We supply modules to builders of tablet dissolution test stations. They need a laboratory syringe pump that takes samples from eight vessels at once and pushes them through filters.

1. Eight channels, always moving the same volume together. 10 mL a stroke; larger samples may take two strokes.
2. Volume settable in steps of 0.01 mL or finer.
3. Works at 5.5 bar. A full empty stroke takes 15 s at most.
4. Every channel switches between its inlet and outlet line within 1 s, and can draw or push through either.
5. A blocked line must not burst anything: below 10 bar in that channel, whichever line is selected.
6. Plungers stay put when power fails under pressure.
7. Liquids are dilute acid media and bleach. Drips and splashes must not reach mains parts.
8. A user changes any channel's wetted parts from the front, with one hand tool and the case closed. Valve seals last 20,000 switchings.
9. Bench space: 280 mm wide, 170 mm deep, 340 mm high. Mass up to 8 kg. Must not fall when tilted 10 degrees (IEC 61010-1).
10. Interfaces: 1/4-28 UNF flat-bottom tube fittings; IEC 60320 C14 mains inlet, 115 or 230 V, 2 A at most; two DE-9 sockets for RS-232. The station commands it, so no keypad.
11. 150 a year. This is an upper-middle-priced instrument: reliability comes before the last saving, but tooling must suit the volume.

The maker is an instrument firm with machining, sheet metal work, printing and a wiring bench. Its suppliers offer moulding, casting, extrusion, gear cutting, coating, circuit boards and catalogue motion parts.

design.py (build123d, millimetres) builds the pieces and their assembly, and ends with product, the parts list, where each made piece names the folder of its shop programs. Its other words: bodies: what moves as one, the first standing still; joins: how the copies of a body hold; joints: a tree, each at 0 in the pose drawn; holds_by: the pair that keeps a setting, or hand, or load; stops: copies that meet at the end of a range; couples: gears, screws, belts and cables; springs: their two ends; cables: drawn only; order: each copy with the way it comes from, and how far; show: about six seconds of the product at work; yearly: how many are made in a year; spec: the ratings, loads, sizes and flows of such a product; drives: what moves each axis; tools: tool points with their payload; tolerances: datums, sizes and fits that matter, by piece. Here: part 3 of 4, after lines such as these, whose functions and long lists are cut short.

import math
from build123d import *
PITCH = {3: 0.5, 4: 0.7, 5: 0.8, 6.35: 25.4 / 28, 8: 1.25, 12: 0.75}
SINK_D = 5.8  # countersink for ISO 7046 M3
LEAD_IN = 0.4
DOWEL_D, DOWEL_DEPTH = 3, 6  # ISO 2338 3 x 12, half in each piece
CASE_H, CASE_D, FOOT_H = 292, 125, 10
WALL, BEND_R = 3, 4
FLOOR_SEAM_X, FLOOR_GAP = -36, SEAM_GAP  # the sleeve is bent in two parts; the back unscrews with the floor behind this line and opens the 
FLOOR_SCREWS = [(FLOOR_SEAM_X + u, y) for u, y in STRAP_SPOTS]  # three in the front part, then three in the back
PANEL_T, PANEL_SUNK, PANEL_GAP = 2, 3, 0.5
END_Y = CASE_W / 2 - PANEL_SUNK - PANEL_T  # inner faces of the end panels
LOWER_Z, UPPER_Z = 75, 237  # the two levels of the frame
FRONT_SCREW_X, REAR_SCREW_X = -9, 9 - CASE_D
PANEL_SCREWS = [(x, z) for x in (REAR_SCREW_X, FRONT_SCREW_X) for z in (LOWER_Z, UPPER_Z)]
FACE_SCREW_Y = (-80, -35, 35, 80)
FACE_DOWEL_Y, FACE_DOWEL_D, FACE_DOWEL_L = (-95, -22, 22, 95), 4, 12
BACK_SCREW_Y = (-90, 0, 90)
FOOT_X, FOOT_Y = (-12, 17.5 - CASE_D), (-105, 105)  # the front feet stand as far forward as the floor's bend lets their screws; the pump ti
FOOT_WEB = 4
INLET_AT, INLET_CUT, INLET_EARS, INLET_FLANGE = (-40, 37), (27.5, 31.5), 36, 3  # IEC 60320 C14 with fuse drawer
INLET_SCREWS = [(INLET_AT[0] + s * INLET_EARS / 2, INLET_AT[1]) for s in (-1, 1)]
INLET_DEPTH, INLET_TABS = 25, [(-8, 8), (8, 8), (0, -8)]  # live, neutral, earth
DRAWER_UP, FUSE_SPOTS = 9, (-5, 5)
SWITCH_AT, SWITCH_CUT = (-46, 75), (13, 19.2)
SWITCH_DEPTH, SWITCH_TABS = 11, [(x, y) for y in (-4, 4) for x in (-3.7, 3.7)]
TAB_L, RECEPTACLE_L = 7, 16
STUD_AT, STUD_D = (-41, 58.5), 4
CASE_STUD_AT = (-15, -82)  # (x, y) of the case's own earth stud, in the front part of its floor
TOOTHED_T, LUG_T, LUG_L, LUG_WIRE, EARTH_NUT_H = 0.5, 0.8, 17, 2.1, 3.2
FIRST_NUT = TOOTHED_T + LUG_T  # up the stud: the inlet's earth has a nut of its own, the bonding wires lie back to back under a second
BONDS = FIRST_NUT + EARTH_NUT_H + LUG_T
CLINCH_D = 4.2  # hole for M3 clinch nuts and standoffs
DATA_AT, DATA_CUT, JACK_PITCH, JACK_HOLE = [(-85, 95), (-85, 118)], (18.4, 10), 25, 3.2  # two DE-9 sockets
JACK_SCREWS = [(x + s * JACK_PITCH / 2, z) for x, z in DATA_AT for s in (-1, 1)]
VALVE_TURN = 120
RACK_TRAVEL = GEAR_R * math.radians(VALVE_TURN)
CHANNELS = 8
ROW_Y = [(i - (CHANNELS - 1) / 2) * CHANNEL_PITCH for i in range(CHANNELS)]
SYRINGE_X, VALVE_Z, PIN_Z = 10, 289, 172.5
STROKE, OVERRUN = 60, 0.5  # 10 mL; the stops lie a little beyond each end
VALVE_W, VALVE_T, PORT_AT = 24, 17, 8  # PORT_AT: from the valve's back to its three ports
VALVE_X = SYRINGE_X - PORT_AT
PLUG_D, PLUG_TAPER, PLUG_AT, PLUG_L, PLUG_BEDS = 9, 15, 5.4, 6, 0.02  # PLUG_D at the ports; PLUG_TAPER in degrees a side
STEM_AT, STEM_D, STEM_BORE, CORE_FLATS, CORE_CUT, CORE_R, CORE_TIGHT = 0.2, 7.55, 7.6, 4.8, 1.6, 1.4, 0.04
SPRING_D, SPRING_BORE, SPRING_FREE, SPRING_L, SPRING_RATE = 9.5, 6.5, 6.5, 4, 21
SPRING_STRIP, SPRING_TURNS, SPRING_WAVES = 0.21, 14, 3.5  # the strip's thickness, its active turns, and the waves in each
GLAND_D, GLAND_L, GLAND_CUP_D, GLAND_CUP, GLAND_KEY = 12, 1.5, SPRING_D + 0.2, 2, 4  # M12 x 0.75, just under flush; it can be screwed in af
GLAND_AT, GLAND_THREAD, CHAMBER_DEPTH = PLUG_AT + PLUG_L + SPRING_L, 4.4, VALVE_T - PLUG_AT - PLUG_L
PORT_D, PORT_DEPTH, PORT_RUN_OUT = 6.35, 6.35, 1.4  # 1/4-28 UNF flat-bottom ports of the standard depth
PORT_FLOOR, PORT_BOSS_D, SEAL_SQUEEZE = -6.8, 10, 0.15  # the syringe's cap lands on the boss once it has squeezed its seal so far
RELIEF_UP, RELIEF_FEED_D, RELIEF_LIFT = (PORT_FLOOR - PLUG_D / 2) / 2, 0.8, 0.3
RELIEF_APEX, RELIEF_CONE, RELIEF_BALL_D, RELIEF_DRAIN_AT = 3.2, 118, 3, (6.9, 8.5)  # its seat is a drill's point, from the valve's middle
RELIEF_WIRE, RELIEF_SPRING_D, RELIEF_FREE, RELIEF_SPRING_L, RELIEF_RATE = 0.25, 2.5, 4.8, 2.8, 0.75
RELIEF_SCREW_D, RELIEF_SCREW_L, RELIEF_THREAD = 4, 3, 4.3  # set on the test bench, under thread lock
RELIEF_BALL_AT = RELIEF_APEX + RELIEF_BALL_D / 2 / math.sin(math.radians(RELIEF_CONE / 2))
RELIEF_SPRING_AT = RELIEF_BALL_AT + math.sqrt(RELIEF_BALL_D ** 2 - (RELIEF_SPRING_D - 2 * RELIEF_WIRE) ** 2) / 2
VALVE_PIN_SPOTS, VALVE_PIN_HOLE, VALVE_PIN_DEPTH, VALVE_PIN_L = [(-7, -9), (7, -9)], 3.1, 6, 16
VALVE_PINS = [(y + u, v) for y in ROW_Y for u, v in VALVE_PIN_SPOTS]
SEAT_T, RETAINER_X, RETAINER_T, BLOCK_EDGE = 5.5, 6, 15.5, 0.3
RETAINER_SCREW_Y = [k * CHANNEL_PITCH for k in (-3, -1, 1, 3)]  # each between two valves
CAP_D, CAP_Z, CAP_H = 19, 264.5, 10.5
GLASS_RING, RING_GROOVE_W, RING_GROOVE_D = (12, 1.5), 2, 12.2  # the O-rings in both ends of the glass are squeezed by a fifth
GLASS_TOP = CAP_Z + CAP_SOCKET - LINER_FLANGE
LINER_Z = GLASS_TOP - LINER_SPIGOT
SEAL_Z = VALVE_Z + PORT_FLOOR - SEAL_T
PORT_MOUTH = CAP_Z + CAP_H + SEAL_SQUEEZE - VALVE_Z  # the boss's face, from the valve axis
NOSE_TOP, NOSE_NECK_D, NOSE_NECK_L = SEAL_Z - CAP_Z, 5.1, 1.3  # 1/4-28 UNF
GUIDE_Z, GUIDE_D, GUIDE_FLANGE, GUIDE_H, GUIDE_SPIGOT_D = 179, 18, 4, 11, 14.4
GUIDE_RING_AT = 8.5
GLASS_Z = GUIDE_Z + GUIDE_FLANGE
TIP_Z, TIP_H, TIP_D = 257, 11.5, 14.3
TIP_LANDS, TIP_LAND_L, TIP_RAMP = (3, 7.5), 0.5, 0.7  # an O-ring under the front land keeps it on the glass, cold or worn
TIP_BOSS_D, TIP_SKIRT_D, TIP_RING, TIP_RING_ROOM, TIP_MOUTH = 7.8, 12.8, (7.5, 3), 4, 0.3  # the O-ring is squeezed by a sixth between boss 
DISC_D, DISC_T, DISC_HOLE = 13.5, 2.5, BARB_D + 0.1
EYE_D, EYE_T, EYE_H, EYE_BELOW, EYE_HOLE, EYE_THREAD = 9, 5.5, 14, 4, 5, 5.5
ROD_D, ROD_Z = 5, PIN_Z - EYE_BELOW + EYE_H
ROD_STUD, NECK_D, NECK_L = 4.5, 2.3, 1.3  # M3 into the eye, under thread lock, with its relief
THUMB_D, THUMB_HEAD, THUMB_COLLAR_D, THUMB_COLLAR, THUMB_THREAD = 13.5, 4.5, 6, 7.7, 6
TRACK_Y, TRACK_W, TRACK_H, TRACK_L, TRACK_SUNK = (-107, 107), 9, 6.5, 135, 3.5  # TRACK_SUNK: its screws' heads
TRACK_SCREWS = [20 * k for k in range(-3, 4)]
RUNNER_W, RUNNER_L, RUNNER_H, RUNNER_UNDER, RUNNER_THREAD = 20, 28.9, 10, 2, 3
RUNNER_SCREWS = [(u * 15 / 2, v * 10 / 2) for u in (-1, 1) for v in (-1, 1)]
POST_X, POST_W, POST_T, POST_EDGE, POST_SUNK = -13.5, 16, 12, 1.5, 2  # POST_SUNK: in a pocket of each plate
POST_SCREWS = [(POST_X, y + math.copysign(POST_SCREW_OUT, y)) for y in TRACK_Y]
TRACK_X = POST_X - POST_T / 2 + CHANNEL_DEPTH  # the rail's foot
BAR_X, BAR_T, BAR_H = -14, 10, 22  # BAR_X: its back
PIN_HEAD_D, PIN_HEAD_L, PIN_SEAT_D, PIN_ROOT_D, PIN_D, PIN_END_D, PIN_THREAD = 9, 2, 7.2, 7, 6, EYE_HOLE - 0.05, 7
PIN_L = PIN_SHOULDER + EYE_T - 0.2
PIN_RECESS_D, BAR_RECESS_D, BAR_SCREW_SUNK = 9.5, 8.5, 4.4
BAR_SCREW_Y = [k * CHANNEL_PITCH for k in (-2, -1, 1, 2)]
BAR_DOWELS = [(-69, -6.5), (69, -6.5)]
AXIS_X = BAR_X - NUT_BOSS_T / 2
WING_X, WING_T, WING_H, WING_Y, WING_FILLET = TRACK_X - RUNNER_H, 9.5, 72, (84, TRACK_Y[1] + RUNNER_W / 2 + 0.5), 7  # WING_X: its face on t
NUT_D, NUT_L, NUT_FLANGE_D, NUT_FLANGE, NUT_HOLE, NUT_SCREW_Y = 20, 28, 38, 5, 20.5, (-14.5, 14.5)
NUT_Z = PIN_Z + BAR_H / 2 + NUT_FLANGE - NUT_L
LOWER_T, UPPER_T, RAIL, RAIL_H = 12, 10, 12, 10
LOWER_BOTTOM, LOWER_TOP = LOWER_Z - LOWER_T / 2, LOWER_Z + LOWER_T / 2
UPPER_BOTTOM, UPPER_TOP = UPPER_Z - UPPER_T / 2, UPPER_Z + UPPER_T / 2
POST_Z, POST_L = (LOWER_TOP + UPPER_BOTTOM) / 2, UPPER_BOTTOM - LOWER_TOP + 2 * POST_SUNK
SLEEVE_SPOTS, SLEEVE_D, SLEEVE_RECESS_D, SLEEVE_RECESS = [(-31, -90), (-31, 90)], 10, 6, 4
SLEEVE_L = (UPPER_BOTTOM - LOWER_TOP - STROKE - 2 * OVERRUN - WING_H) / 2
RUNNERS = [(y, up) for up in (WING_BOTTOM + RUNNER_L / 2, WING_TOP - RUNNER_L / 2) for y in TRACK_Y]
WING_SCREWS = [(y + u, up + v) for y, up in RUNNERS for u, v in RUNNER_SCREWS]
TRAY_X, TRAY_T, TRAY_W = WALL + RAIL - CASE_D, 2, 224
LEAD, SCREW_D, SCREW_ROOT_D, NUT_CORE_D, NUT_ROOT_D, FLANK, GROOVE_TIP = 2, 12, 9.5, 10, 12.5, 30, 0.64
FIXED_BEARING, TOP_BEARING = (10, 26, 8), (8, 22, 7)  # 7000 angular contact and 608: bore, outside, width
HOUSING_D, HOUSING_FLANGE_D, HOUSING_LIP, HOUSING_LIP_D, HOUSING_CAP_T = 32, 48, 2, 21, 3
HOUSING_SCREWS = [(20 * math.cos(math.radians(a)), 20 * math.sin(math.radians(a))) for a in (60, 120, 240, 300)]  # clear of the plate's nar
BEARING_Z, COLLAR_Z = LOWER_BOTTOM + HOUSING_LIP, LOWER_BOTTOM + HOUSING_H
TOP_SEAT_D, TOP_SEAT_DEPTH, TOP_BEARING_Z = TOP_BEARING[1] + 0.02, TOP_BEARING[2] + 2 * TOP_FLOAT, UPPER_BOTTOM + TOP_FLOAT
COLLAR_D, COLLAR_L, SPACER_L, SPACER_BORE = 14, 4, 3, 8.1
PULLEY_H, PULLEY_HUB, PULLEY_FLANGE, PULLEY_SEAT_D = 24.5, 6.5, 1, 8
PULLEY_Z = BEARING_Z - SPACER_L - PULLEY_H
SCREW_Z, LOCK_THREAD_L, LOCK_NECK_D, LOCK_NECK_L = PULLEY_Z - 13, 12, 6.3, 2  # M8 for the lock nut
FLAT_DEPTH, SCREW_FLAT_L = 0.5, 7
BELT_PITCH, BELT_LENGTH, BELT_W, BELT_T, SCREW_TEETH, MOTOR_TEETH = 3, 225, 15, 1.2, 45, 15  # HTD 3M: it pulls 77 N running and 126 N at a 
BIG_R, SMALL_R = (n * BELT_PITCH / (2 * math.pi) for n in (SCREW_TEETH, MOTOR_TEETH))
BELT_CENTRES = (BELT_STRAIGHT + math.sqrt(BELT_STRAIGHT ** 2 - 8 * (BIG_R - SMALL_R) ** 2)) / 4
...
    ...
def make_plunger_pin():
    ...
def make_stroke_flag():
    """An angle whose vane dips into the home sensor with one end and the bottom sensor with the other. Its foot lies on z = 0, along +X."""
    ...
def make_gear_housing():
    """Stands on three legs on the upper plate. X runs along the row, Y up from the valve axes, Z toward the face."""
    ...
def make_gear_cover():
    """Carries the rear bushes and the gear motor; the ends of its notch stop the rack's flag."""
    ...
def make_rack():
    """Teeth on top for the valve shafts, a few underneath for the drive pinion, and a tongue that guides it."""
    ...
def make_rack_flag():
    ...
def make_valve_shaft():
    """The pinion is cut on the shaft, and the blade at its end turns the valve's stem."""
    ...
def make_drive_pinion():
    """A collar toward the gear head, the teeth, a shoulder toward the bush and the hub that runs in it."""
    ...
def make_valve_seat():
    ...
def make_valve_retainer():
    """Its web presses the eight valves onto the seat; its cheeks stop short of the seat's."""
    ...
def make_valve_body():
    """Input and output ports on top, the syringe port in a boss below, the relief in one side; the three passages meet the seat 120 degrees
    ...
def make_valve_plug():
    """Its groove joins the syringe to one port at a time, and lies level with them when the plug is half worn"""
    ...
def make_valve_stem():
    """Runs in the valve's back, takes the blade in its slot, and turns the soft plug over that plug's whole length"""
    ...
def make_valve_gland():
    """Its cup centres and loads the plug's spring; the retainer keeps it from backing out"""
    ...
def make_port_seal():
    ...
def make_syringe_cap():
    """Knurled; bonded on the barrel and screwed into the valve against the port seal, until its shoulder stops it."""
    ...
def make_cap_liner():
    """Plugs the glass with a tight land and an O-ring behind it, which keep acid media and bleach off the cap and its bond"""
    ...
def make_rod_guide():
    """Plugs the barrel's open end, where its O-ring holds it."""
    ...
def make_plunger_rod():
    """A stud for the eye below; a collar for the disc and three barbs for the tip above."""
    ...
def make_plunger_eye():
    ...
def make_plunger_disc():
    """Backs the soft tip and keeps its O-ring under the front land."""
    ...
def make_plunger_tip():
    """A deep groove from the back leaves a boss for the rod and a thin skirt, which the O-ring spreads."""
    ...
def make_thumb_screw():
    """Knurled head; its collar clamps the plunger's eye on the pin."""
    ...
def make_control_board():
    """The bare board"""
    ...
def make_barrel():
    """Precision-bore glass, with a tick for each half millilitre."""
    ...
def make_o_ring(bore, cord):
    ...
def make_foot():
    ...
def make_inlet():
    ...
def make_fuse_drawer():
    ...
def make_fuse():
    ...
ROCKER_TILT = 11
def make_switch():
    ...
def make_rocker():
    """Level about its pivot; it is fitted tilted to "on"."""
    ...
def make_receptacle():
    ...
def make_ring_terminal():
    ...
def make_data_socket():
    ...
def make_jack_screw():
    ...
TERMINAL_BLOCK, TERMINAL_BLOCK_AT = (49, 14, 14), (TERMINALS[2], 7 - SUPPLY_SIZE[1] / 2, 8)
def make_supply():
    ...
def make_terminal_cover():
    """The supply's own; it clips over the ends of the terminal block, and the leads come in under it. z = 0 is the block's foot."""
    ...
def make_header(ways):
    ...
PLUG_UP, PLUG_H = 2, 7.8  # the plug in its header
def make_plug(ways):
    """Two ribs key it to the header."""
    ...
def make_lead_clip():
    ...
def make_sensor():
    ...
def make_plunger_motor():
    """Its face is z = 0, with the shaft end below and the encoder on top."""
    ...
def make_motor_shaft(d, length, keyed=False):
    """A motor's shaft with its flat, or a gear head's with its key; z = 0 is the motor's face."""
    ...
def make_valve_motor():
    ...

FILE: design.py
def make_pulley(teeth, bore, hub_d):
    r = teeth * BELT_PITCH / (2 * math.pi) - PITCH_LINE
    with BuildPart() as pulley:
        Cylinder(hub_d / 2, PULLEY_HUB, align=ON)
        with Locations((0, 0, PULLEY_HUB), (0, 0, PULLEY_H - PULLEY_FLANGE)):
            Cylinder(r + 2.5, PULLEY_FLANGE, align=ON)
        with BuildSketch(Plane.XY.offset(PULLEY_HUB)):
            Circle(r)
            with PolarLocations(r - 0.3, teeth):
                Circle(0.9, mode=Mode.SUBTRACT)
        extrude(amount=PULLEY_H - PULLEY_HUB)
        with Locations((0, 0, PULLEY_H)):
            bored(bore, PULLEY_H)
        with Locations(at(0, hub_d / 2, PULLEY_HUB / 2, FAR)):
            drilled(3, hub_d / 2)
    return pulley.part


def make_belt():
    lean = math.asin((BIG_R - SMALL_R) / BELT_CENTRES)
    with BuildPart() as belt:
        with BuildSketch():
            for out, mode in ((BELT_T - PITCH_LINE, Mode.ADD), (-PITCH_LINE, Mode.SUBTRACT)):
                big, small = BIG_R + out, SMALL_R + out
                a, b = (big * math.sin(lean), big * math.cos(lean)), (BELT_CENTRES + small * math.sin(lean), small * math.cos(lean))
                with BuildLine():
                    ThreePointArc(a, (-big, 0), (a[0], -a[1]))
                    Line((a[0], -a[1]), (b[0], -b[1]))
                    ThreePointArc((b[0], -b[1]), (BELT_CENTRES + small, 0), b)
                    Line(b, a)
                make_face(mode=mode)
        extrude(amount=BELT_W / 2, both=True)
    return belt.part


def track_section(play=0):
    """The rail's section, with a ball groove in each side."""
    with BuildSketch(Plane.XZ) as section:
        Rectangle(TRACK_W + 2 * play, TRACK_H + play, align=(Align.CENTER, Align.MIN))
        with Locations([(s * TRACK_W / 2, TRACK_H - 2) for s in (-1, 1)]):
            Circle(0.8 - play, mode=Mode.SUBTRACT)
    return section.sketch


def make_guide_rail():
    with BuildPart() as rail:
        extrude(track_section(), TRACK_L / 2, both=True)
        with Locations([(0, v, TRACK_H) for v in TRACK_SCREWS]):
            drilled(3.5, TRACK_H)
            drilled(6, TRACK_SUNK)
    return rail.part


def make_guide_block():
    with BuildPart() as block:
        with Locations((0, 0, RUNNER_H)):
            Box(RUNNER_W, RUNNER_L, RUNNER_H - RUNNER_UNDER, align=UNDER)
        extrude(track_section(0.02), RUNNER_L / 2, both=True, mode=Mode.SUBTRACT)
        with Locations([(u, v, RUNNER_H) for u, v in RUNNER_SCREWS]):
            drilled(3, RUNNER_THREAD)
    return block.part


def make_flanged_bush():
    with BuildPart() as bush:
        Cylinder(BUSH_D / 2, BUSH_L, align=UNDER)
        chamfer(bush.edges().sort_by(Axis.Z)[0], 0.3)
        Cylinder(BUSH_FLANGE_D / 2, BUSH_FLANGE, align=ON)
        with Locations((0, 0, BUSH_FLANGE)):
            bored(6.01, BUSH_L + BUSH_FLANGE)
    return bush.part


def make_plain_bush(bore, d, length):
    with BuildPart() as bush:
        revolve(half_section(ring_corners(bore + 0.01, d, 0, length)), Axis.Z)
    return bush.part


# ================================================================ standard parts
def make_ring(bore, d, height):
    """A washer, a standoff, a wave spring as fitted or one ring of a bearing."""
    with BuildPart() as ring:
        Cylinder(d / 2, height, align=ON)
        Hole(bore / 2)
    return ring.part


def make_top_bearing(outer):
    bore, d, width = TOP_BEARING
    with BuildPart() as ring:
        Cylinder(d / 2 if outer else 12.5 / 2, width, align=ON)
        Hole(13.1 / 2 if outer else bore / 2)
        with Locations((0, 0, width / 2)):
            Torus((bore + d) / 4, 1.98 if outer else 2, mode=Mode.ADD if outer else Mode.SUBTRACT)
    return ring.part


def hex_socket(flats, z, depth):
    with BuildSketch(Plane.XY.offset(z)) as socket:
        RegularPolygon(flats / 2, 6, major_radius=False)
    extrude(socket.sketch, -depth, mode=Mode.SUBTRACT)


def shank_corners(d, length):
    return [(0, -length), (0.38 * d, -length), (d / 2, 0.12 * d - length)]


def make_cap_screw(d, length):
    head, flats = {3: (5.5, 2.5), 4: (7, 3), 5: (8.5, 4)}[d]
    with BuildPart() as screw:
        revolve(half_section([*shank_corners(d, length), (d / 2, 0), (head / 2, 0), (head / 2, 0.9 * d), (0.45 * head, d), (0, d)]), Axis.Z)
        hex_socket(flats, d, 0.55 * d)
    return screw.part


def make_button_screw(d, length):
    r, high, flats = 0.95 * d, 0.55 * d, {3: 2}[d]
    with BuildPart() as screw:
        with BuildSketch(Plane.XZ):
            with BuildLine():
                Polyline((0.42 * d, high), (0, high), *shank_corners(d, length), (d / 2, 0), (r, 0), (r, 0.15 * high))
                RadiusArc((r, 0.15 * high), (0.42 * d, high), -1.2 * d)
            make_face()
        revolve(axis=Axis.Z)
        hex_socket(flats, high, 0.6 * high)
    return screw.part


def make_flat_screw(length):
    """ISO 7046 M3, cross recess; z = 0 is the mouth of its countersink."""
    head = 5.5
    top = (head - SINK_D) / 2 + 0.15
    with BuildPart() as screw:
        revolve(half_section([*shank_corners(3, length), (1.5, (3 - SINK_D) / 2), (head / 2, (head - SINK_D) / 2), (head / 2, top), (0, top)]), Axis.Z)
        for plane in (Plane.XZ, Plane.YZ):
            with BuildSketch(plane):
                Polygon((-1.6, top), (-0.5, -1.7), (0.5, -1.7), (1.6, top), align=None)
            extrude(amount=0.35, both=True, mode=Mode.SUBTRACT)
    return screw.part


def make_set_screw(d, length):
    with BuildPart() as screw:
        revolve(half_section([*shank_corners(d, length), (d / 2, 0), (0, 0)]), Axis.Z)
        hex_socket(d / 2, 0, 0.4 * d)
    return screw.part


def make_ball(d):
    with BuildPart() as ball:
        Sphere(d / 2)
    return ball.part


def make_nut(d, flats, high, insert=0):
    with BuildPart() as nut:
        with BuildSketch():
            RegularPolygon(flats / 2, 6, major_radius=False)
        extrude(amount=high)
        if insert:
            with Locations((0, 0, high)):
                Cone(0.47 * flats, 0.4 * flats, insert, align=ON)
        Hole(d / 2)
    return nut.part


def make_clinch_nut():
    with BuildPart() as nut:
        Cylinder(6.3 / 2, 1.5, align=ON)
        Cylinder(CLINCH_D / 2, 0.9, align=UNDER)
        Hole(1.5)
    return nut.part


def make_pin(d, length, edge=0.3):
    """A dowel or a clinch stud."""
    with BuildPart() as pin:
        Cylinder(d / 2, length, align=ON)
        chamfer(pin.edges().filter_by(GeomType.CIRCLE), edge)
    return pin.part


# ================================================================ assembly
PANEL_Y = END_Y + PANEL_T
BELT_Z = PULLEY_Z + (PULLEY_HUB + PULLEY_H) / 2
DRIVE_Z, RACK_Z = VALVE_Z + DRIVE_UP, VALVE_Z + RACK_UP
BOARD_FACE_X = BOARD_X + BOARD_T
ACROSS = Rot(Z=90)


def on_board(ways, up=0):
    return [at(BOARD_FACE_X + up, BOARD_AT[0] + u, BOARD_AT[1] + v, FRONT) for n, (u, v) in HEADERS.values() if n == ways]


def on_stud(up):
    return at(STUD_AT[0], up - END_Y, STUD_AT[1], FAR)


def on_case_stud(up):
    return at(*CASE_STUD_AT, FLOOR_Z + up)


def row(x, z, facing=UP):
    return [at(x, y, z, facing) for y in ROW_Y]


def in_reliefs(out):
    return [at(SYRINGE_X, y + out, VALVE_Z + RELIEF_UP, FAR) for y in ROW_Y]


def copies(piece, places):
    return [place * piece for place in places]


if __name__ == "__main__":
    inlet_place, switch_place = at(INLET_AT[0], -PANEL_Y, INLET_AT[1], NEAR), at(SWITCH_AT[0], -PANEL_Y, SWITCH_AT[1], NEAR)
    feet = [(x, y) for x in FOOT_X for y in FOOT_Y]
    fixed_bearings = [at(AXIS_X, 0, BEARING_Z + k * FIXED_BEARING[2]) for k in (0, 1)]

    sleeves = [at(x, y, z, facing) for z, facing in ((LOWER_TOP, UP), (UPPER_BOTTOM, DOWN)) for x, y in SLEEVE_SPOTS]
    assembly = Compound(children=[
        Location() * make_case_front(),  # Case front-1
        Location() * make_case_back(),  # Case back-1
        at(FLOOR_SEAM_X, 0, FLOOR_Z) * make_floor_strap(),  # Floor strap-1
        *copies(make_flat_screw(8), [at(x, y, FOOT_H, DOWN) for x, y in FLOOR_SCREWS]),  # Floor screw
        *copies(make_foot(), [at(x, y, 0) for x, y in feet]),  # Foot
        *copies(make_button_screw(3, 8), [at(x, y, FOOT_H - FOOT_WEB, DOWN) for x, y in feet]),  # Foot screw
        at(0, -END_Y, 0, NEAR) * make_mains_panel(),  # Mains panel-1
        at(0, PANEL_Y, 0, NEAR) * make_data_panel(),  # Data panel-1
        *copies(make_flat_screw(8), [at(x, s * PANEL_Y, z, facing) for s, facing in ((-1, NEAR), (1, FAR)) for x, z in PANEL_SCREWS]),  # Panel screw
        *copies(make_flat_screw(8), [at(0, y, z, FRONT) for z in (LOWER_Z, UPPER_Z) for y in FACE_SCREW_Y]),  # Face screw
        *copies(make_flat_screw(8), [at(-CASE_D, y, z, BACK) for z in (LOWER_Z, UPPER_Z) for y in BACK_SCREW_Y]),  # Back screw

        inlet_place * make_inlet(),  # Mains inlet-1
        inlet_place * Pos(0, DRAWER_UP, INLET_FLANGE) * make_fuse_drawer(),  # Fuse drawer-1
        *copies(make_fuse(), [inlet_place * Pos(x, DRAWER_UP, INLET_FLANGE - 25) for x in FUSE_SPOTS]),  # Fuse
        *copies(make_flat_screw(8), [at(x, -PANEL_Y - INLET_FLANGE, z, NEAR) for x, z in INLET_SCREWS]),  # Inlet screw
        *copies(make_clinch_nut(), [at(x, -END_Y, z, FAR) for x, z in INLET_SCREWS]),  # Clinch nut
        switch_place * make_switch(),  # Mains switch-1
        switch_place * Rot(X=-ROCKER_TILT) * make_rocker(),  # Rocker-1
        *copies(make_receptacle(), [inlet_place * Pos(x, y, -INLET_DEPTH - 1) for x, y in INLET_TABS] + [switch_place * Pos(x, y, -SWITCH_DEPTH - 1) for x, y in SWITCH_TABS]),  # Receptacle
        *copies(make_pin(STUD_D, 15, 0.1), [on_stud(-PANEL_T), on_case_stud(-WALL)]),  # Earth stud
        *copies(make_ring(4.3, 8, TOOTHED_T), [on_stud(0), on_stud(BONDS + LUG_T), on_case_stud(0)]),  # Toothed washer
        *copies(make_ring_terminal(), [on_stud(TOOTHED_T) * Rot(Z=180), on_stud(BONDS) * DOWN, on_stud(BONDS), on_case_stud(TOOTHED_T) * Rot(Z=-90)]),  # Ring terminal
        *copies(make_nut(4, 7, EARTH_NUT_H), [on_stud(FIRST_NUT), on_stud(BONDS + LUG_T + TOOTHED_T), on_case_stud(FIRST_NUT)]),  # Earth nut
        *copies(make_data_socket(), [at(x, END_Y, z, FAR) for x, z in DATA_AT]),  # Data socket
        *copies(make_jack_screw(), [at(x, PANEL_Y, z, FAR) for x, z in JACK_SCREWS]),  # Jack screw

        *copies(make_rail(), [at(REAR_SCREW_X, 0, z, FRONT) for z in (LOWER_Z, UPPER_Z)]),  # Rear rail
        at(TRAY_X, 0, 0, FRONT) * make_tray(),  # Tray-1
        *copies(make_button_screw(3, 6), [at(TRAY_X + TRAY_T, y, z, FRONT) for y, z in TRAY_SCREWS]),  # Tray screw
        at(TRAY_X + TRAY_T, *SUPPLY_AT, FRONT) * make_supply(),  # Power supply-1
        at(TRAY_X + TRAY_T, *SUPPLY_AT, FRONT) * Pos(TERMINAL_BLOCK_AT) * make_terminal_cover(),  # Terminal cover-1
        *copies(make_button_screw(3, 5), [at(TRAY_X, y, z, BACK) for y, z in TRAY_SUPPLY_SCREWS]),  # Supply screw
        *copies(make_ring(3, CLINCH_D, STANDOFF_L), [at(TRAY_X, y, z, FRONT) for y, z in TRAY_STANDOFFS]),  # Standoff
        at(BOARD_X, *BOARD_AT, FRONT) * make_control_board(),  # Control board-1
        *copies(make_button_screw(3, 6), [at(BOARD_FACE_X, y, z, FRONT) for y, z in TRAY_STANDOFFS]),  # Board screw
        at(TRAY_X + TRAY_T, *CLIP_AT, FRONT) * make_lead_clip(),  # Lead clip-1
        *copies(make_header(2), on_board(2)),  # Power header
        *copies(make_header(4), on_board(4)),  # Motor header
        *copies(make_header(3), on_board(3)),  # Sensor header
        *copies(make_header(6), on_board(6)),  # Data header
        *copies(make_header(5), on_board(5)),  # Encoder header
        *copies(make_plug(2), on_board(2, PLUG_UP)),  # Power plug
        *copies(make_plug(4), on_board(4, PLUG_UP)),  # Motor plug
        *copies(make_plug(3), on_board(3, PLUG_UP)),  # Sensor plug
        *copies(make_plug(6), on_board(6, PLUG_UP)),  # Data plug
        *copies(make_plug(5), on_board(5, PLUG_UP)),  # Encoder plug

        at(0, 0, LOWER_Z) * make_lower_plate(),  # Lower plate-1
        at(0, 0, UPPER_Z) * make_upper_plate(),  # Upper plate-1
        *copies(make_pin(FACE_DOWEL_D, FACE_DOWEL_L, LEAD_IN), [at(0, y, LOWER_Z, BACK) for y in FACE_DOWEL_Y]),  # Face dowel
        Location() * make_splash_shield(),  # Splash shield-1
        *copies(make_button_screw(3, 6), [at(x, y, UPPER_TOP + SHIELD_T) for x, y in SHIELD_TOP_SCREWS] + [at(x - SHIELD_T, y, LOWER_Z, BACK) for x, y in SHIELD_FOOT_SCREWS]),  # Shield screw
        Location() * make_belt_guard(),  # Belt guard-1
        *copies(make_button_screw(3, 4), [at(x, y, FLOOR_Z + GUARD_T) for x, y in GUARD_SCREWS]),  # Guard screw
        *copies(make_guide_post(), [at(POST_X, y, POST_Z, BACK * Rot(Z=180 * (y > 0))) for y in TRACK_Y]),  # Guide post
        *copies(make_cap_screw(5, 16), [at(x, y, z, facing) for z, facing in ((LOWER_TOP - UPPER_T, DOWN), (UPPER_TOP, UP)) for x, y in POST_SCREWS]),  # Guide screw
        *copies(make_guide_rail(), [at(TRACK_X, y, POST_Z, BACK) for y in TRACK_Y]),  # Guide rail
        *copies(make_cap_screw(3, 10), [at(TRACK_X - TRACK_H + TRACK_SUNK, y, POST_Z + v, BACK) for y in TRACK_Y for v in TRACK_SCREWS]),  # Rail screw
        *copies(make_stop_sleeve(), sleeves),  # Stop sleeve
        *copies(make_cap_screw(3, 10), [place * Pos(Z=SLEEVE_L - SLEEVE_RECESS) for place in sleeves]),  # Stop screw
        at(AXIS_X, 0, LOWER_BOTTOM) * make_bearing_housing(),  # Bearing housing-1
        at(AXIS_X, 0, COLLAR_Z) * make_bearing_cap(),  # Bearing cap-1
        *copies(make_cap_screw(4, 16), [at(AXIS_X + x, y, COLLAR_Z + HOUSING_CAP_T) for x, y in HOUSING_SCREWS]),  # Housing screw
        *copies(make_ring(15.7, *FIXED_BEARING[1:]), fixed_bearings),  # Fixed bearing outer
        *copies(make_ring(FIXED_BEARING[0], 15.1, FIXED_BEARING[2]), fixed_bearings),  # Fixed bearing inner
        at(AXIS_X, 0, TOP_BEARING_Z) * make_top_bearing(outer=True),  # Top bearing outer-1
        at(AXIS_X, 0, TOP_BEARING_Z) * make_top_bearing(outer=False),  # Top bearing inner-1
        at(AXIS_X, 0, SCREW_Z) * make_lead_screw(),  # Lead screw-1
        at(AXIS_X, 0, BEARING_Z - SPACER_L) * make_spacer(),  # Spacer-1
        at(AXIS_X, 0, PULLEY_Z) * make_pulley(SCREW_TEETH, PULLEY_SEAT_D, 20),  # Screw pulley-1
        at(AXIS_X, 0, PULLEY_Z, DOWN) * make_ring(8.4, 16, 1.6),  # Lock washer-1
        at(AXIS_X, 0, PULLEY_Z - 1.6, DOWN) * make_nut(8, 13, 6.8, 2.4),  # Lock nut-1
        at(MOTOR_X, MOTOR_Y, MOTOR_Z) * make_plunger_motor(),  # Plunger motor-1
        at(MOTOR_X, MOTOR_Y, MOTOR_Z, Rot(Y=180)) * make_motor_shaft(MOTOR_SHAFT_D, MOTOR_SHAFT_L),  # Plunger motor shaft-1
        *copies(make_ring(4.3, 9, 0.8), [at(MOTOR_X + x, MOTOR_Y + y, LOWER_BOTTOM, DOWN) for x, y in MOTOR_SCREWS]),  # Motor washer
        *copies(make_cap_screw(4, 10), [at(MOTOR_X + x, MOTOR_Y + y, LOWER_BOTTOM - 0.8, DOWN) for x, y in MOTOR_SCREWS]),  # Motor screw
        at(MOTOR_X, MOTOR_Y, PULLEY_Z) * make_pulley(MOTOR_TEETH, MOTOR_SHAFT_D, 16),  # Motor pulley-1
        *copies(make_set_screw(3, 5), [at(x, y + d / 2 - FLAT_DEPTH + 5, PULLEY_Z + PULLEY_HUB / 2, FAR) for x, y, d in ((AXIS_X, 0, PULLEY_SEAT_D), (MOTOR_X, MOTOR_Y, MOTOR_SHAFT_D))]),  # Pulley set screw
        at(AXIS_X, 0, BELT_Z, Rot(Z=math.degrees(math.atan2(MOTOR_Y, MOTOR_X - AXIS_X)))) * make_belt(),  # Belt-1

        at(AXIS_X, 0, PIN_Z, FRONT) * make_carriage(),  # Carriage-1
        *copies(make_guide_block(), [at(TRACK_X, y, PIN_Z + up, BACK) for y, up in RUNNERS]),  # Guide block
        *copies(make_cap_screw(3, 12), [at(WING_X - WING_T, y, PIN_Z + up, BACK) for y, up in WING_SCREWS]),  # Block screw
        at(AXIS_X, 0, NUT_Z) * make_drive_nut(),  # Drive nut-1
        *copies(make_cap_screw(4, 16), [at(AXIS_X, y, NUT_Z + NUT_L) for y in NUT_SCREW_Y]),  # Nut screw
        at(BAR_X, 0, PIN_Z, FRONT) * make_plunger_bar(),  # Plunger bar-1
        *copies(make_pin(DOWEL_D, 2 * DOWEL_DEPTH), [at(BAR_X - DOWEL_DEPTH, y, PIN_Z + up, FRONT) for y, up in BAR_DOWELS]),  # Bar dowel
        *copies(make_cap_screw(4, 16), [at(BAR_X + BAR_T - BAR_SCREW_SUNK, y, PIN_Z, FRONT) for y in BAR_SCREW_Y]),  # Bar screw
        *copies(make_plunger_pin(), row(BAR_X, PIN_Z, FRONT)),  # Plunger pin
        at(FLAG_X, FLAG_Y, PIN_Z, BACK) * make_stroke_flag(),  # Stroke flag-1
        *copies(make_button_screw(3, 5), [at(FLAG_X - FLAG_T, y, PIN_Z + up, BACK) for y, up in CARRIAGE_FLAG_SCREWS] + [at(RACK_X - FLAG_T, RACK_FLAG_Y + y, RACK_Z, BACK) for y in RACK_FLAG_SCREWS]),  # Flag screw
        *copies(make_sensor(), [at(*STROKE_SENSOR_AT, LOWER_TOP, ACROSS), at(*STROKE_SENSOR_AT, UPPER_BOTTOM, DOWN * ACROSS), at(*VALVE_SENSOR_AT, UPPER_TOP)]),  # Slot sensor
        *copies(make_cap_screw(3, 10), [at(x, y, z, facing) for spots, z, facing in ((STROKE_SENSOR_SCREWS, LOWER_TOP + SENSOR_FOOT, UP), (STROKE_SENSOR_SCREWS, UPPER_BOTTOM - SENSOR_FOOT, DOWN), (VALVE_SENSOR_SCREWS, UPPER_TOP + SENSOR_FOOT, UP)) for x, y in spots]),  # Sensor screw

        at(GEARCASE_X, 0, VALVE_Z, FRONT) * make_gear_housing(),  # Gear housing-1
        *copies(make_cap_screw(4, 16), [at(LEG_X, y, UPPER_BOTTOM, DOWN) for y in LEG_SCREW_Y]),  # Leg screw
        *copies(make_pin(DOWEL_D, 2 * DOWEL_DEPTH), [at(LEG_X, y, UPPER_TOP - DOWEL_DEPTH) for y in LEG_DOWEL_Y]),  # Leg dowel
        at(COVER_X, 0, VALVE_Z, FRONT) * make_gear_cover(),  # Gear cover-1
        *copies(make_pin(DOWEL_D, 2 * DOWEL_DEPTH), [at(COVER_X, y, VALVE_Z + up, FRONT) for y, up in COVER_DOWELS]),  # Cover dowel
        *copies(make_cap_screw(3, 10), [at(COVER_X, y, VALVE_Z + up, BACK) for y, up in COVER_SCREWS]),  # Cover screw
        *copies(make_flanged_bush(), row(GEARCASE_X + GEARCASE_DEPTH, VALVE_Z, BACK) + row(GEARCASE_X, VALVE_Z, FRONT)),  # Shaft bush
        *copies(make_valve_shaft(), row(COVER_X, VALVE_Z, FRONT)),  # Valve shaft
        at(RACK_X, 0, RACK_Z, FRONT) * make_rack(),  # Rack-1
        at(RACK_X - FLAG_T, RACK_FLAG_Y, RACK_Z, FRONT) * make_rack_flag(),  # Rack flag-1
        at(COVER_X, 0, DRIVE_Z, FRONT) * make_valve_motor(),  # Valve motor-1
        at(COVER_X, 0, DRIVE_Z, FRONT) * make_motor_shaft(GEAR_SHAFT_D, 18, keyed=True),  # Valve motor shaft-1
        *copies(make_flat_screw(8), [at(GEARCASE_X - (GEARHEAD_SINK_D - SINK_D) / 2, y, DRIVE_Z + up, FRONT) for y, up in GEARHEAD_SCREWS]),  # Gear head screw
        at(COVER_X + GEAR_AT, 0, DRIVE_Z, FRONT) * make_drive_pinion(),  # Drive pinion-1
        at(GEARCASE_X + GEARCASE_DEPTH, 0, DRIVE_Z, FRONT) * make_plain_bush(*HUB_BUSH),  # Hub bush-1
        *copies(make_pin(DOWEL_D, VALVE_PIN_L), [at(GEARCASE_X + GEARCASE_DEPTH + 0.5, y, VALVE_Z + up, FRONT) for y, up in VALVE_PINS]),  # Valve pin

        at(0, 0, VALVE_Z, FRONT) * make_valve_seat(),  # Valve seat-1
        at(RETAINER_X, 0, VALVE_Z, FRONT) * make_valve_retainer(),  # Valve retainer-1
        *copies(make_cap_screw(3, 30), [at(RETAINER_X + RETAINER_T, y, VALVE_Z, FRONT) for y in RETAINER_SCREW_Y]),  # Retainer screw
        *copies(make_valve_body(), row(VALVE_X, VALVE_Z, FRONT)),  # Valve body
        *copies(make_valve_stem(), row(VALVE_X + STEM_AT, VALVE_Z, FRONT)),  # Valve stem
        *copies(make_valve_plug(), row(VALVE_X + PLUG_AT, VALVE_Z, FRONT)),  # Valve plug
        *copies(make_ring(SPRING_BORE, SPRING_D, SPRING_L), row(VALVE_X + PLUG_AT + PLUG_L, VALVE_Z, FRONT)),  # Valve spring
        *copies(make_valve_gland(), row(VALVE_X + GLAND_AT, VALVE_Z, FRONT)),  # Valve gland
        *copies(make_ball(RELIEF_BALL_D), in_reliefs(RELIEF_BALL_AT)),  # Relief ball
        *copies(make_ring(RELIEF_SPRING_D - 2 * RELIEF_WIRE, RELIEF_SPRING_D, RELIEF_SPRING_L), in_reliefs(RELIEF_SPRING_AT)),  # Relief spring
        *copies(make_set_screw(RELIEF_SCREW_D, RELIEF_SCREW_L), in_reliefs(RELIEF_SPRING_AT + RELIEF_SPRING_L + RELIEF_SCREW_L)),  # Relief screw
        *copies(make_port_seal(), row(SYRINGE_X, SEAL_Z)),  # Port seal
        *copies(make_syringe_cap(), row(SYRINGE_X, CAP_Z)),  # Syringe cap
        *copies(make_cap_liner(), row(SYRINGE_X, LINER_Z)),  # Cap liner
        *copies(make_o_ring(*GLASS_RING), row(SYRINGE_X, GLASS_TOP - RING_GROOVE_W / 2)),  # Liner ring
        *copies(make_barrel(), row(SYRINGE_X, GLASS_Z)),  # Barrel
        *copies(make_rod_guide(), row(SYRINGE_X, GUIDE_Z)),  # Rod guide
        *copies(make_o_ring(*GLASS_RING), row(SYRINGE_X, GUIDE_Z + GUIDE_RING_AT)),  # Guide ring
        *copies(make_plunger_tip(), row(SYRINGE_X, TIP_Z)),  # Plunger tip
        *copies(make_o_ring(*TIP_RING), row(SYRINGE_X, TIP_Z + TIP_LANDS[1])),  # Tip ring
        *copies(make_plunger_disc(), row(SYRINGE_X, TIP_Z - DISC_T)),  # Plunger disc
        *copies(make_plunger_rod(), row(SYRINGE_X, ROD_Z)),  # Plunger rod
        *copies(make_plunger_eye(), row(SYRINGE_X, PIN_Z - EYE_BELOW)),  # Plunger eye
        *copies(make_thumb_screw(), row(SYRINGE_X + EYE_T / 2, PIN_Z, FRONT)),  # Thumb screw
        Location() * make_plunger_guard(),  # Plunger guard-1
        *copies(make_cap_screw(3, 6), [at(PLUNGER_GUARD_T, y, z, FRONT) for y, z in PLUNGER_GUARD_SCREWS]),  # Plunger guard screw
    ])


# ================================================================ product
WHITE, ANODISED, STAINLESS, BLACK = "#e3e4df paint", "#c3cbce aluminium", "stainless steel", "black plastic"
SHEET, PLATE, SS303, SS316 = "aluminium 5052-H32", "aluminium 6061-T6", "stainless steel 303", "stainless steel 316"
PX, NX, PY, NY, PZ, NZ = [1, 0, 0], [-1, 0, 0], [0, 1, 0], [0, -1, 0], [0, 0, 1], [0, 0, -1]
EACH = range(1, CHANNELS + 1)


def names(piece, last, first=1):
    return [f"{piece}-{k}" for k in range(first, last + 1)]


def made(name, material, finish, **more):
    return {name: {"folder": name.lower().replace(" ", "_"), "material": material, "finish": finish, **more}}


def bought(name, sold_as, finish=STAINLESS, **more):
    return {name: {"bought": sold_as, "finish": finish, **more}}


def thread(male, d, start, end):
    return {"male": male, "d": d, "pitch": PITCH[d], "from": list(start), "to": list(end)}


def flat_screw(name, length, finish=STAINLESS):
    return bought(name, f"countersunk cross-recess screw ISO 7046 M3x{length}", finish, material="stainless steel 304", grams=0.5, threads=[thread(True, 3, (0, 0, -1.4), (0, 0, -length))])


def put(what, way=None, travel=30, **more):
    step = {"put": [what] if isinstance(what, str) else what, **more}
    return {**step, "from": way, "travel": travel} if way else step


def group(name, *steps):
    return {"group": name, "steps": list(steps)}


def cable(d, finish, *points):
    return {"d": d, "finish": finish, "through": [["frame", list(point), way] for point, way in points]}


def syringe_unit(k):
    """Valve and syringe go onto the pump as one unit, and come off as one when a syringe is changed."""
    return [
        group(f"tip {k}", put(f"Plunger tip-{k}"), put(f"Tip ring-{k}", NZ)),
        group(f"plunger {k}", put(f"Plunger rod-{k}"), put(f"Plunger eye-{k}", NZ), put(f"Rod guide-{k}", PZ, 95), put(f"Guide ring-{k}", PZ, 95),
              put(f"Plunger disc-{k}", PZ), put(f"@tip {k}", PZ)),
        group(f"liner {k}", put(f"Cap liner-{k}"), put(f"Liner ring-{k}", NZ)),
        group(f"syringe {k}", put(f"Syringe cap-{k}"), put(f"@liner {k}", NZ), put(f"Barrel-{k}", NZ), put(f"@plunger {k}", NZ, 100)),
        group(f"plug {k}", put(f"Valve stem-{k}"), put(f"Valve plug-{k}", PX)),
        group(f"unit {k}", put(f"Valve body-{k}"), put(f"@plug {k}", PX), put(f"Valve spring-{k}", PX), put(f"Valve gland-{k}", PX),
              put(f"Relief ball-{k}", PY), put(f"Relief spring-{k}", PY), put(f"Relief screw-{k}", PY), put(f"Port seal-{k}", NZ), put(f"@syringe {k}", NZ)),
        put(f"@unit {k}", PX),
    ]


def from_tab(middle, depth, tab):
    """A wire's way from a tab out through its receptacle."""
    return [((middle[0] + tab[0], depth + out - PANEL_Y, middle[1] + tab[1]), PY) for out in (TAB_L, RECEPTACLE_L + 1)]


def from_inlet(k):
    return from_tab(INLET_AT, INLET_DEPTH, INLET_TABS[k])


def from_switch(k):
    return from_tab(SWITCH_AT, SWITCH_DEPTH, SWITCH_TABS[k])


def to_switch(k):
    return [(point, NY) for point, _ in reversed(from_switch(k))]


def lug(side, up):
    return STUD_AT[0] + side * LUG_L, up - END_Y, STUD_AT[1]


def terminal(k):
    return TRAY_X + TRAY_T + TERMINAL_UP + 3.2, SUPPLY_AT[0] + TERMINALS[k], SUPPLY_AT[1] - SUPPLY_SIZE[1] / 2 + 3


def plug(reference, off=0):
    u, v = HEADERS[reference][1]
    return BOARD_FACE_X + PLUG_UP + PLUG_H, BOARD_AT[0] + u + off, BOARD_AT[1] + v - 0.5


BROWN, BLUE, EARTH, RED, GREY = "brown plastic", "blue plastic", "green plastic", "red plastic", "grey plastic"
SENSOR_SIDE, PANEL_CLEAR = 3.2, 100
PRESSURE, THRUST = 5.5, 850  # bar in the syringes; newtons on all eight plungers, with their seals
RATED_THRUST = 1200
MOTOR_KIND = "stepper motor NEMA 23, 56 long, 1.2 N m, 2 A, M4 flange, shaft 6.35 x 30, with 200-line 5 V encoder"
GEAR_MOTOR_KIND = "stepper motor NEMA 17, 34 long, 0.3 N m, 1.3 A, with 13.7:1 planetary gearbox for 100 N radial, and keyed shaft"
THRUST_BEARING_KIND = "sealed angular contact ball bearing 7000 B 2RS, 10 x 26 x 8"  # a pair, back to back
INLET_KIND = "mains inlet IEC 60320 C14 with two-pole fuse drawer, 250 V 10 A"
SUPPLY_KIND = "enclosed power supply 85 to 264 V in, 24 V 3.2 A 75 W out, with clip-on terminal cover"
SWITCH_KIND = "two-pole rocker switch 21 x 15, 250 V 6 A"

product = {
    "name": "Eight-channel laboratory syringe pump",
    "yearly": 150,
    "pieces": {
        **made("Case front", SHEET, WHITE), **made("Case back", SHEET, WHITE), **made("Mains panel", SHEET, WHITE), **made("Data panel", SHEET, WHITE),
        **made("Floor strap", PLATE, "aluminium"), **made("Guide post", PLATE, "aluminium"),
        **made("Rear rail", PLATE, "aluminium"), **made("Tray", SHEET, "aluminium"), **made("Control board", "FR4", "green plastic"),
        **made("Lower plate", PLATE, "aluminium"), **made("Upper plate", PLATE, "aluminium"), **made("Stop sleeve", "acetal (POM)", BLACK),
        **made("Splash shield", "PP V0", BLACK), **made("Belt guard", SHEET, "aluminium"), **made("Plunger guard", "PC V0", "clear"),
        **made("Bearing housing", PLATE, "aluminium"), **made("Bearing cap", SHEET, "aluminium"), **made("Spacer", SS303, STAINLESS),
        **made("Lead screw", SS303, STAINLESS, threads=[thread(True, 8, (0, 0, 0), (0, 0, LOCK_THREAD_L))]), **made("Drive nut", "phosphor bronze", "bronze"),
        **made("Carriage", PLATE, "aluminium"), **made("Plunger bar", PLATE, ANODISED), **made("Stroke flag", "stainless steel 304", STAINLESS),
        **made("Plunger pin", SS303, STAINLESS, threads=[thread(False, 3, (0, 0, PIN_L), (0, 0, PIN_L - PIN_THREAD))]),
        **made("Gear housing", PLATE, "aluminium"), **made("Gear cover", PLATE, "aluminium"), **made("Rack", "brass C360", "brass"),
        **made("Rack flag", "stainless steel 304", STAINLESS), **made("Valve shaft", SS303, STAINLESS), **made("Drive pinion", SS303, STAINLESS),
        **made("Valve seat", PLATE, ANODISED), **made("Valve retainer", PLATE, ANODISED),

        **made("Valve body", "PPSU", "#d9dcdc plastic", threads=[thread(False, PORT_D, (0, PORT_MOUTH, PORT_AT), (0, PORT_FLOOR - PORT_RUN_OUT, PORT_AT)),
                                                                 thread(False, GLAND_D, (0, 0, VALVE_T), (0, 0, VALVE_T - GLAND_THREAD)),
                                                                 thread(False, RELIEF_SCREW_D, (VALVE_W / 2, RELIEF_UP, PORT_AT), (VALVE_W / 2 - RELIEF_THREAD, RELIEF_UP, PORT_AT))]),
        **made("Valve stem", SS316, STAINLESS), **made("Valve gland", "PPSU", "#d9dcdc plastic", threads=[thread(True, GLAND_D, (0, 0, -GLAND_CUP), (0, 0, GLAND_L))]),
        **made("Valve plug", "PTFE", "white plastic"), **made("Port seal", "PTFE", "white plastic"), **made("Cap liner", "PTFE", "white plastic"), **made("Rod guide", "PTFE", "white plastic"),
        **made("Syringe cap", SS316, "#8f8f88 stainless steel", threads=[thread(True, PORT_D, (0, 0, CAP_H + NOSE_NECK_L), (0, 0, NOSE_TOP))]),
        **made("Plunger tip", "PTFE", "white plastic"), **made("Plunger disc", SS316, STAINLESS),
        **made("Plunger rod", SS316, STAINLESS, threads=[thread(True, 3, (0, 0, -NECK_L), (0, 0, -ROD_STUD))]),
        **made("Plunger eye", SS303, STAINLESS, threads=[thread(False, 3, (0, 0, EYE_H), (0, 0, EYE_H - EYE_THREAD))]),
        **made("Thumb screw", SS303, STAINLESS, threads=[thread(True, 3, (0, 0, -NECK_L), (0, 0, -THUMB_THREAD))]),

        **bought("Barrel", "precision-bore borosilicate syringe glass 17 x 14.6, bore within 0.01, 10 mL", "clear", material="glass", grams=11.9),
        **bought("Guide ring", "ORING 12x1.5", "black rubber", material="rubber FKM"), **bought("Liner ring", "ORING 12x1.5", "black rubber", material="rubber FKM"),
        **bought("Tip ring", "ORING 7.5x3", "black rubber", material="rubber FKM"),
        **bought("Valve spring", f"crest-to-crest wave spring {SPRING_D} x {SPRING_BORE} with shim ends, stainless, free length {SPRING_FREE}, {SPRING_RATE} N/mm, "
                                 f"strip {SPRING_STRIP} thick, {SPRING_TURNS} turns of {SPRING_WAVES} waves", material="stainless spring steel 301", grams=1),
        **bought("Relief ball", f"precision PTFE ball {RELIEF_BALL_D}", "white plastic", material="PTFE", grams=0.03),
        **bought("Relief spring", f"compression spring {RELIEF_WIRE} x {RELIEF_SPRING_D}, stainless 316, ends closed, free length {RELIEF_FREE}, {RELIEF_RATE} N/mm", material=SS316, grams=0.02),
        **bought("Foot", "screw-on rubber foot 22 x 10 with moulded-in washer", "black rubber", material="rubber", grams=3),
        **bought("Mains inlet", INLET_KIND, BLACK, grams=18), **bought("Fuse drawer", INLET_KIND, BLACK, grams=4),
        **bought("Fuse", "fuse 5 x 20, F 2 A 250 V", "clear", material="glass", grams=1),
        **bought("Mains switch", SWITCH_KIND, BLACK, grams=4), **bought("Rocker", SWITCH_KIND, "#2a2c2e plastic", grams=1),
        **bought("Receptacle", "insulated push-on receptacle 4.8 x 0.8", RED, grams=0.8), **bought("Ring terminal", "crimp ring terminal M4", "tin", grams=0.8),
        **bought("Data socket", "D-sub DE-9 socket with threaded flange", "nickel", grams=7, threads=[thread(False, 3, (s * JACK_PITCH / 2, 0, 0), (s * JACK_PITCH / 2, 0, -4)) for s in (-1, 1)]),
        **bought("Jack screw", "D-sub jack screw M3x6", "nickel", grams=1, threads=[thread(True, 3, (0, 0, 0), (0, 0, -6))]),
        **bought("Power supply", SUPPLY_KIND, "aluminium", grams=250, threads=[thread(False, 3, (x, y, 0), (x, y, 5)) for x, y in SUPPLY_SCREWS]),
        **bought("Terminal cover", SUPPLY_KIND, "clear", material="PC V0", grams=1),
        **bought("Power header", "JST XH header, 2 ways, 3 A", "white plastic", grams=0.3), **bought("Power plug", "JST XH plug, 2 ways, 3 A", "white plastic", grams=0.2),
        **bought("Motor header", "JST XH header, 4 ways, 3 A", "white plastic", grams=0.5), **bought("Motor plug", "JST XH plug, 4 ways, 3 A", "white plastic", grams=0.4),
        **bought("Sensor header", "JST XH header, 3 ways", "white plastic", grams=0.4), **bought("Sensor plug", "JST XH plug, 3 ways", "white plastic", grams=0.3),
        **bought("Data header", "JST XH header, 6 ways", "white plastic", grams=0.7), **bought("Data plug", "JST XH plug, 6 ways", "white plastic", grams=0.6),
        **bought("Encoder header", "JST XH header, 5 ways", "white plastic", grams=0.6), **bought("Encoder plug", "JST XH plug, 5 ways", "white plastic", grams=0.5),
        **bought("Lead clip", "self-adhesive nylon cable clip for 3 mm", "white plastic", material="PA6", grams=0.4),
        **bought("Slot sensor", "slotted optical sensor 5 V, 3.2 slot, with lead", BLACK, grams=2),
        **bought("Plunger motor", MOTOR_KIND, "black paint", grams=695, threads=[thread(False, 4, (x, y, 0), (x, y, 5)) for x, y in MOTOR_SCREWS]),
        **bought("Plunger motor shaft", MOTOR_KIND, material=SS303, grams=12),
        **bought("Valve motor", GEAR_MOTOR_KIND, "dark grey paint", grams=450, threads=[thread(False, 3, (x, y, 0), (x, y, -7)) for x, y in GEARHEAD_SCREWS]),
        **bought("Valve motor shaft", GEAR_MOTOR_KIND, material=SS303, grams=14),
        **bought("Screw pulley", "timing pulley HTD 3M, 45 teeth, for 15 wide, bore 8", "aluminium", material=PLATE, grams=68, threads=[thread(False, 3, (0, 10, PULLEY_HUB / 2), (0, PULLEY_SEAT_D / 2, PULLEY_HUB / 2))]),
        **bought("Motor pulley", "timing pulley HTD 3M, 15 teeth, for 15 wide, bore 6.35", "aluminium", material=PLATE, grams=8, threads=[thread(False, 3, (0, 8, PULLEY_HUB / 2), (0, MOTOR_SHAFT_D / 2, PULLEY_HUB / 2))]),
        **bought("Belt", "timing belt HTD 225-3M-15", "black rubber", material="rubber CR", grams=8),
        **bought("Guide rail", "miniature linear guide rail MGN9, 135 long, hardened and ground", "steel", material="hardened shaft steel", grams=51),
        **bought("Guide block", "miniature linear ball guide block MGN9C, interchangeable", "steel", material="hardened shaft steel", grams=16,
                 threads=[thread(False, 3, (u, v, RUNNER_H), (u, v, RUNNER_H - RUNNER_THREAD)) for u, v in RUNNER_SCREWS]),
        **bought("Shaft bush", "oil-filled sintered bronze flanged bush 6 x 8 x 5", "bronze", material="phosphor bronze", grams=1.2),
        **bought("Hub bush", "oil-filled sintered bronze bush 12 x 15 x 6", "bronze", material="phosphor bronze", grams=2.6),
        **bought("Fixed bearing outer", THRUST_BEARING_KIND, "steel", grams=13), **bought("Fixed bearing inner", THRUST_BEARING_KIND, "steel", grams=6),
        **bought("Top bearing outer", "BEARING 608", "steel"), **bought("Top bearing inner", "BEARING 608", "steel"),

        **flat_screw("Panel screw", 8, "#55544f steel"), **flat_screw("Face screw", 8), **flat_screw("Back screw", 8), **flat_screw("Floor screw", 8),
        **flat_screw("Inlet screw", 8, "blackened steel"), **flat_screw("Gear head screw", 8),
        **bought("Foot screw", "ISO7380 M3x8"), **bought("Tray screw", "ISO7380 M3x6"), **bought("Supply screw", "ISO7380 M3x5"), **bought("Board screw", "ISO7380 M3x6"),
        **bought("Flag screw", "ISO7380 M3x5"), **bought("Retainer screw", "ISO4762 M3x30", "blackened steel"),
        **bought("Rail screw", "ISO4762 M3x10"), **bought("Block screw", "ISO4762 M3x12"), **bought("Stop screw", "ISO4762 M3x10"),
        **bought("Guide screw", "ISO4762 M5x16"), **bought("Housing screw", "ISO4762 M4x16"), **bought("Nut screw", "ISO4762 M4x16"), **bought("Bar screw", "ISO4762 M4x16"),
        **bought("Leg screw", "ISO4762 M4x16"), **bought("Motor screw", "ISO4762 M4x10"), **bought("Cover screw", "ISO4762 M3x10"), **bought("Sensor screw", "ISO4762 M3x10"),
        **bought("Pulley set screw", "ISO4026 M3x5"), **bought("Relief screw", f"ISO4026 M{RELIEF_SCREW_D}x{RELIEF_SCREW_L}"),
        **bought("Motor washer", "ISO7089 M4"), **bought("Lock washer", "ISO7089 M8"), **bought("Lock nut", "ISO7040 M8", "zinc steel"), **bought("Earth nut", "ISO4032 M4"),
        **bought("Earth stud", "STUD M4x15", WHITE), **bought("Toothed washer", "toothed lock washer DIN 6798 A 4.3", material="stainless steel 304", grams=0.1),
        **bought("Clinch nut", "CLINCH M3"), **bought("Standoff", "STANDOFF M3x8"),
        **bought("Bar dowel", "ISO2338 3x12"), **bought("Leg dowel", "ISO2338 3x12"), **bought("Cover dowel", "ISO2338 3x12"), **bought("Valve pin", f"ISO2338 3x{VALVE_PIN_L}"),
        **bought("Face dowel", f"ISO2338 {FACE_DOWEL_D}x{FACE_DOWEL_L}"), **bought("Shield screw", "ISO7380 M3x6"), **bought("Guard screw", "ISO7380 M3x4"), **bought("Plunger guard screw", "ISO4762 M3x6"),
    },
    "bodies": {
        "frame": ["Case front-1"],
        "plunger bar": ["Carriage-1", "Plunger bar-1", "Drive nut-1", "Stroke flag-1", *names("Guide block", 4), *names("Block screw", 16), *names("Nut screw", 2), *names("Bar dowel", 2), *names("Bar screw", 4), *names("Flag screw", 2),
                        *(copy for piece in ("Plunger pin", "Thumb screw", "Plunger eye", "Plunger rod", "Plunger disc", "Tip ring", "Plunger tip") for copy in names(piece, CHANNELS))],
        "lead screw": ["Lead screw-1", *names("Fixed bearing inner", 2), "Top bearing inner-1", "Spacer-1", "Screw pulley-1", "Pulley set screw-1", "Lock washer-1", "Lock nut-1"],
        "plunger rotor": ["Plunger motor shaft-1", "Motor pulley-1", "Pulley set screw-2"],
        "valve drive": ["Valve motor shaft-1", "Drive pinion-1"],
        "rack": ["Rack-1", "Rack flag-1", *names("Flag screw", 4, 3)],
        **{f"valve {k}": [f"Valve shaft-{k}", f"Valve stem-{k}", f"Valve plug-{k}"] for k in EACH},
        **{f"relief {k}": [f"Relief ball-{k}"] for k in EACH},
        "rocker": ["Rocker-1"],
    },
    "joins": [
        ["Mains switch-1", "Mains panel-1", "snap"],
        *([copy, "Mains panel-1", "press"] for copy in ("Earth stud-1", *names("Clinch nut", 2))),
        ["Earth stud-2", "Case front-1", "press"],
        *([copy, "Tray-1", "press"] for copy in names("Standoff", 6)),
        *([copy, "Mains inlet-1" if k < 3 else "Mains switch-1", "press"] for k, copy in enumerate(names("Receptacle", 7))),  # sprung on their tabs, and pull off
        ["Lead clip-1", "Tray-1", "glue"],
        # The plugs are keyed and held by friction ramps, and pull off
        *(join for kind, count in (("Power", 1), ("Motor", 2), ("Sensor", 3), ("Data", 1), ("Encoder", 1)) for k in range(1, count + 1)
          for join in ([f"{kind} header-{k}", "Control board-1", "solder"], [f"{kind} plug-{k}", f"{kind} header-{k}", "press"])),
        *([copy, "Lead screw-1", "press"] for copy in (*names("Fixed bearing inner", 2), "Top bearing inner-1")),
        *([copy, "Carriage-1", "press"] for copy in names("Bar dowel", 2)),
        *([copy, "Plunger bar-1", "press"] for copy in names("Plunger pin", CHANNELS)),  # knurled; the carriage traps their heads
        *([copy, "Lower plate-1", "press"] for copy in names("Face dowel", len(FACE_DOWEL_Y))),
        *([copy, "Upper plate-1", "press"] for copy in names("Leg dowel", 2)),
        *([copy, "Gear housing-1", "press"] for copy in (*names("Shaft bush", CHANNELS), "Hub bush-1", *names("Cover dowel", 2), *names("Valve pin", 2 * CHANNELS))),
        *([copy, "Gear cover-1", "press"] for copy in names("Shaft bush", 2 * CHANNELS, CHANNELS + 1)),
        *([f"Barrel-{k}", f"Syringe cap-{k}", "glue"] for k in EACH),  # epoxy
        *([f"Cap liner-{k}", f"Syringe cap-{k}", "press"] for k in EACH),
        *([f"Valve plug-{k}", f"Valve stem-{k}", "press"] for k in EACH),
        *([f"Plunger tip-{k}", f"Plunger rod-{k}", "snap"] for k in EACH),
        *([f"Guide ring-{k}", f"Barrel-{k}", "press"] for k in EACH),  # the O-ring, squeezed by a fifth, grips by friction
    ],
    "joints": [
        # The plungers move behind their guard, at 5 mm a second at most.
        {"name": "plungers", "type": "slide", "on": "frame", "moves": "plunger bar", "at": [AXIS_X, 0, PIN_Z], "axis": PZ, "range": [-STROKE - OVERRUN, OVERRUN]},
        {"name": "lead screw", "type": "hinge", "on": "frame", "moves": "lead screw", "at": [AXIS_X, 0, COLLAR_Z], "axis": PZ},
        {"name": "plunger rotor", "type": "hinge", "on": "frame", "moves": "plunger rotor", "at": [MOTOR_X, MOTOR_Y, MOTOR_Z], "axis": PZ},
        {"name": "valves", "type": "hinge", "on": "frame", "moves": "valve drive", "at": [COVER_X, 0, DRIVE_Z], "axis": NX, "range": [0, VALVE_TURN]},
        # The rack's flag meets the ends of the cover's notch 0.2 past each end of this range.
        {"name": "rack", "type": "slide", "on": "frame", "moves": "rack", "at": [RACK_X + RACK_W / 2, 0, RACK_Z], "axis": PY, "range": [0, RACK_TRAVEL]},
        *({"name": f"valve {k}", "type": "hinge", "on": "frame", "moves": f"valve {k}", "at": [GEARCASE_X, y, VALVE_Z], "axis": PX} for k, y in zip(EACH, ROW_Y)),
        *({"name": f"relief {k}", "type": "slide", "on": "frame", "moves": f"relief {k}", "at": list(place.position), "axis": PY, "range": [0, RELIEF_LIFT], "holds_by": "load"}
          for k, place in zip(EACH, in_reliefs(RELIEF_BALL_AT))),
        {"name": "mains switch", "type": "hinge", "on": "frame", "moves": "rocker", "at": [SWITCH_AT[0], -PANEL_Y, SWITCH_AT[1]], "axis": PX, "range": [0, 2 * ROCKER_TILT], "holds_by": ["Rocker-1", "Mains switch-1"]},
    ],
    "stops": [
        {"joint": "plungers", "at": OVERRUN, "between": ["Carriage-1", "Stop sleeve-3"]},
        {"joint": "plungers", "at": -STROKE - OVERRUN, "between": ["Carriage-1", "Stop sleeve-1"]},
        *({"joint": f"relief {k}", "at": 0, "between": [f"Relief ball-{k}", f"Valve body-{k}"]} for k in EACH),
    ],
    "couples": [
        {"follows": "lead screw", "drive": "plungers", "ratio": -360 / LEAD, "between": ["Lead screw-1", "Drive nut-1"]},
        {"follows": "plunger rotor", "drive": "lead screw", "ratio": SCREW_TEETH / MOTOR_TEETH, "between": ["Motor pulley-1", "Screw pulley-1"], "belt": "Belt-1"},
        {"follows": "rack", "drive": "valves", "ratio": RACK_TRAVEL / VALVE_TURN, "between": ["Rack-1", "Drive pinion-1"]},
        *({"follows": f"valve {k}", "drive": "rack", "ratio": VALVE_TURN / RACK_TRAVEL, "between": [f"Valve shaft-{k}", "Rack-1"]} for k in EACH),
    ],
    "springs": [
        *({"copy": f"Valve spring-{k}", "from": ["frame", [VALVE_X + GLAND_AT, y, VALVE_Z]], "to": [f"valve {k}", [VALVE_X + GLAND_AT - SPRING_L, y, VALVE_Z]]} for k, y in zip(EACH, ROW_Y)),
        *({"copy": f"Relief spring-{k}", "from": ["frame", list(screw.position)], "to": [f"relief {k}", list(ball.position)]}
          for k, screw, ball in zip(EACH, in_reliefs(RELIEF_SPRING_AT + RELIEF_SPRING_L), in_reliefs(RELIEF_SPRING_AT))),
    ],
    "drives": [
        # 0.55 N m running (0.9 at most, at 1.5 A), times 3 by the belt at 95 %, on a greased 2 mm lead at 25 %; the screw locks itself
        {"joint": "plungers", "by": ["Plunger motor-1", "Plunger motor shaft-1"], "rated": RATED_THRUST, "peak": 2000, "speed": 5, "brake": False},
        # 0.22 N m running (0.3 at most, at 1.3 A), times 13.7 at 80 %
        {"joint": "valves", "by": ["Valve motor-1", "Valve motor shaft-1"], "rated": 2.4, "peak": 3.3, "speed": 240, "brake": False},
    ],
    "tools": [{"on": "Plunger bar-1", "at": [SYRINGE_X, 0, PIN_Z], "payload_kg": 0.08}],
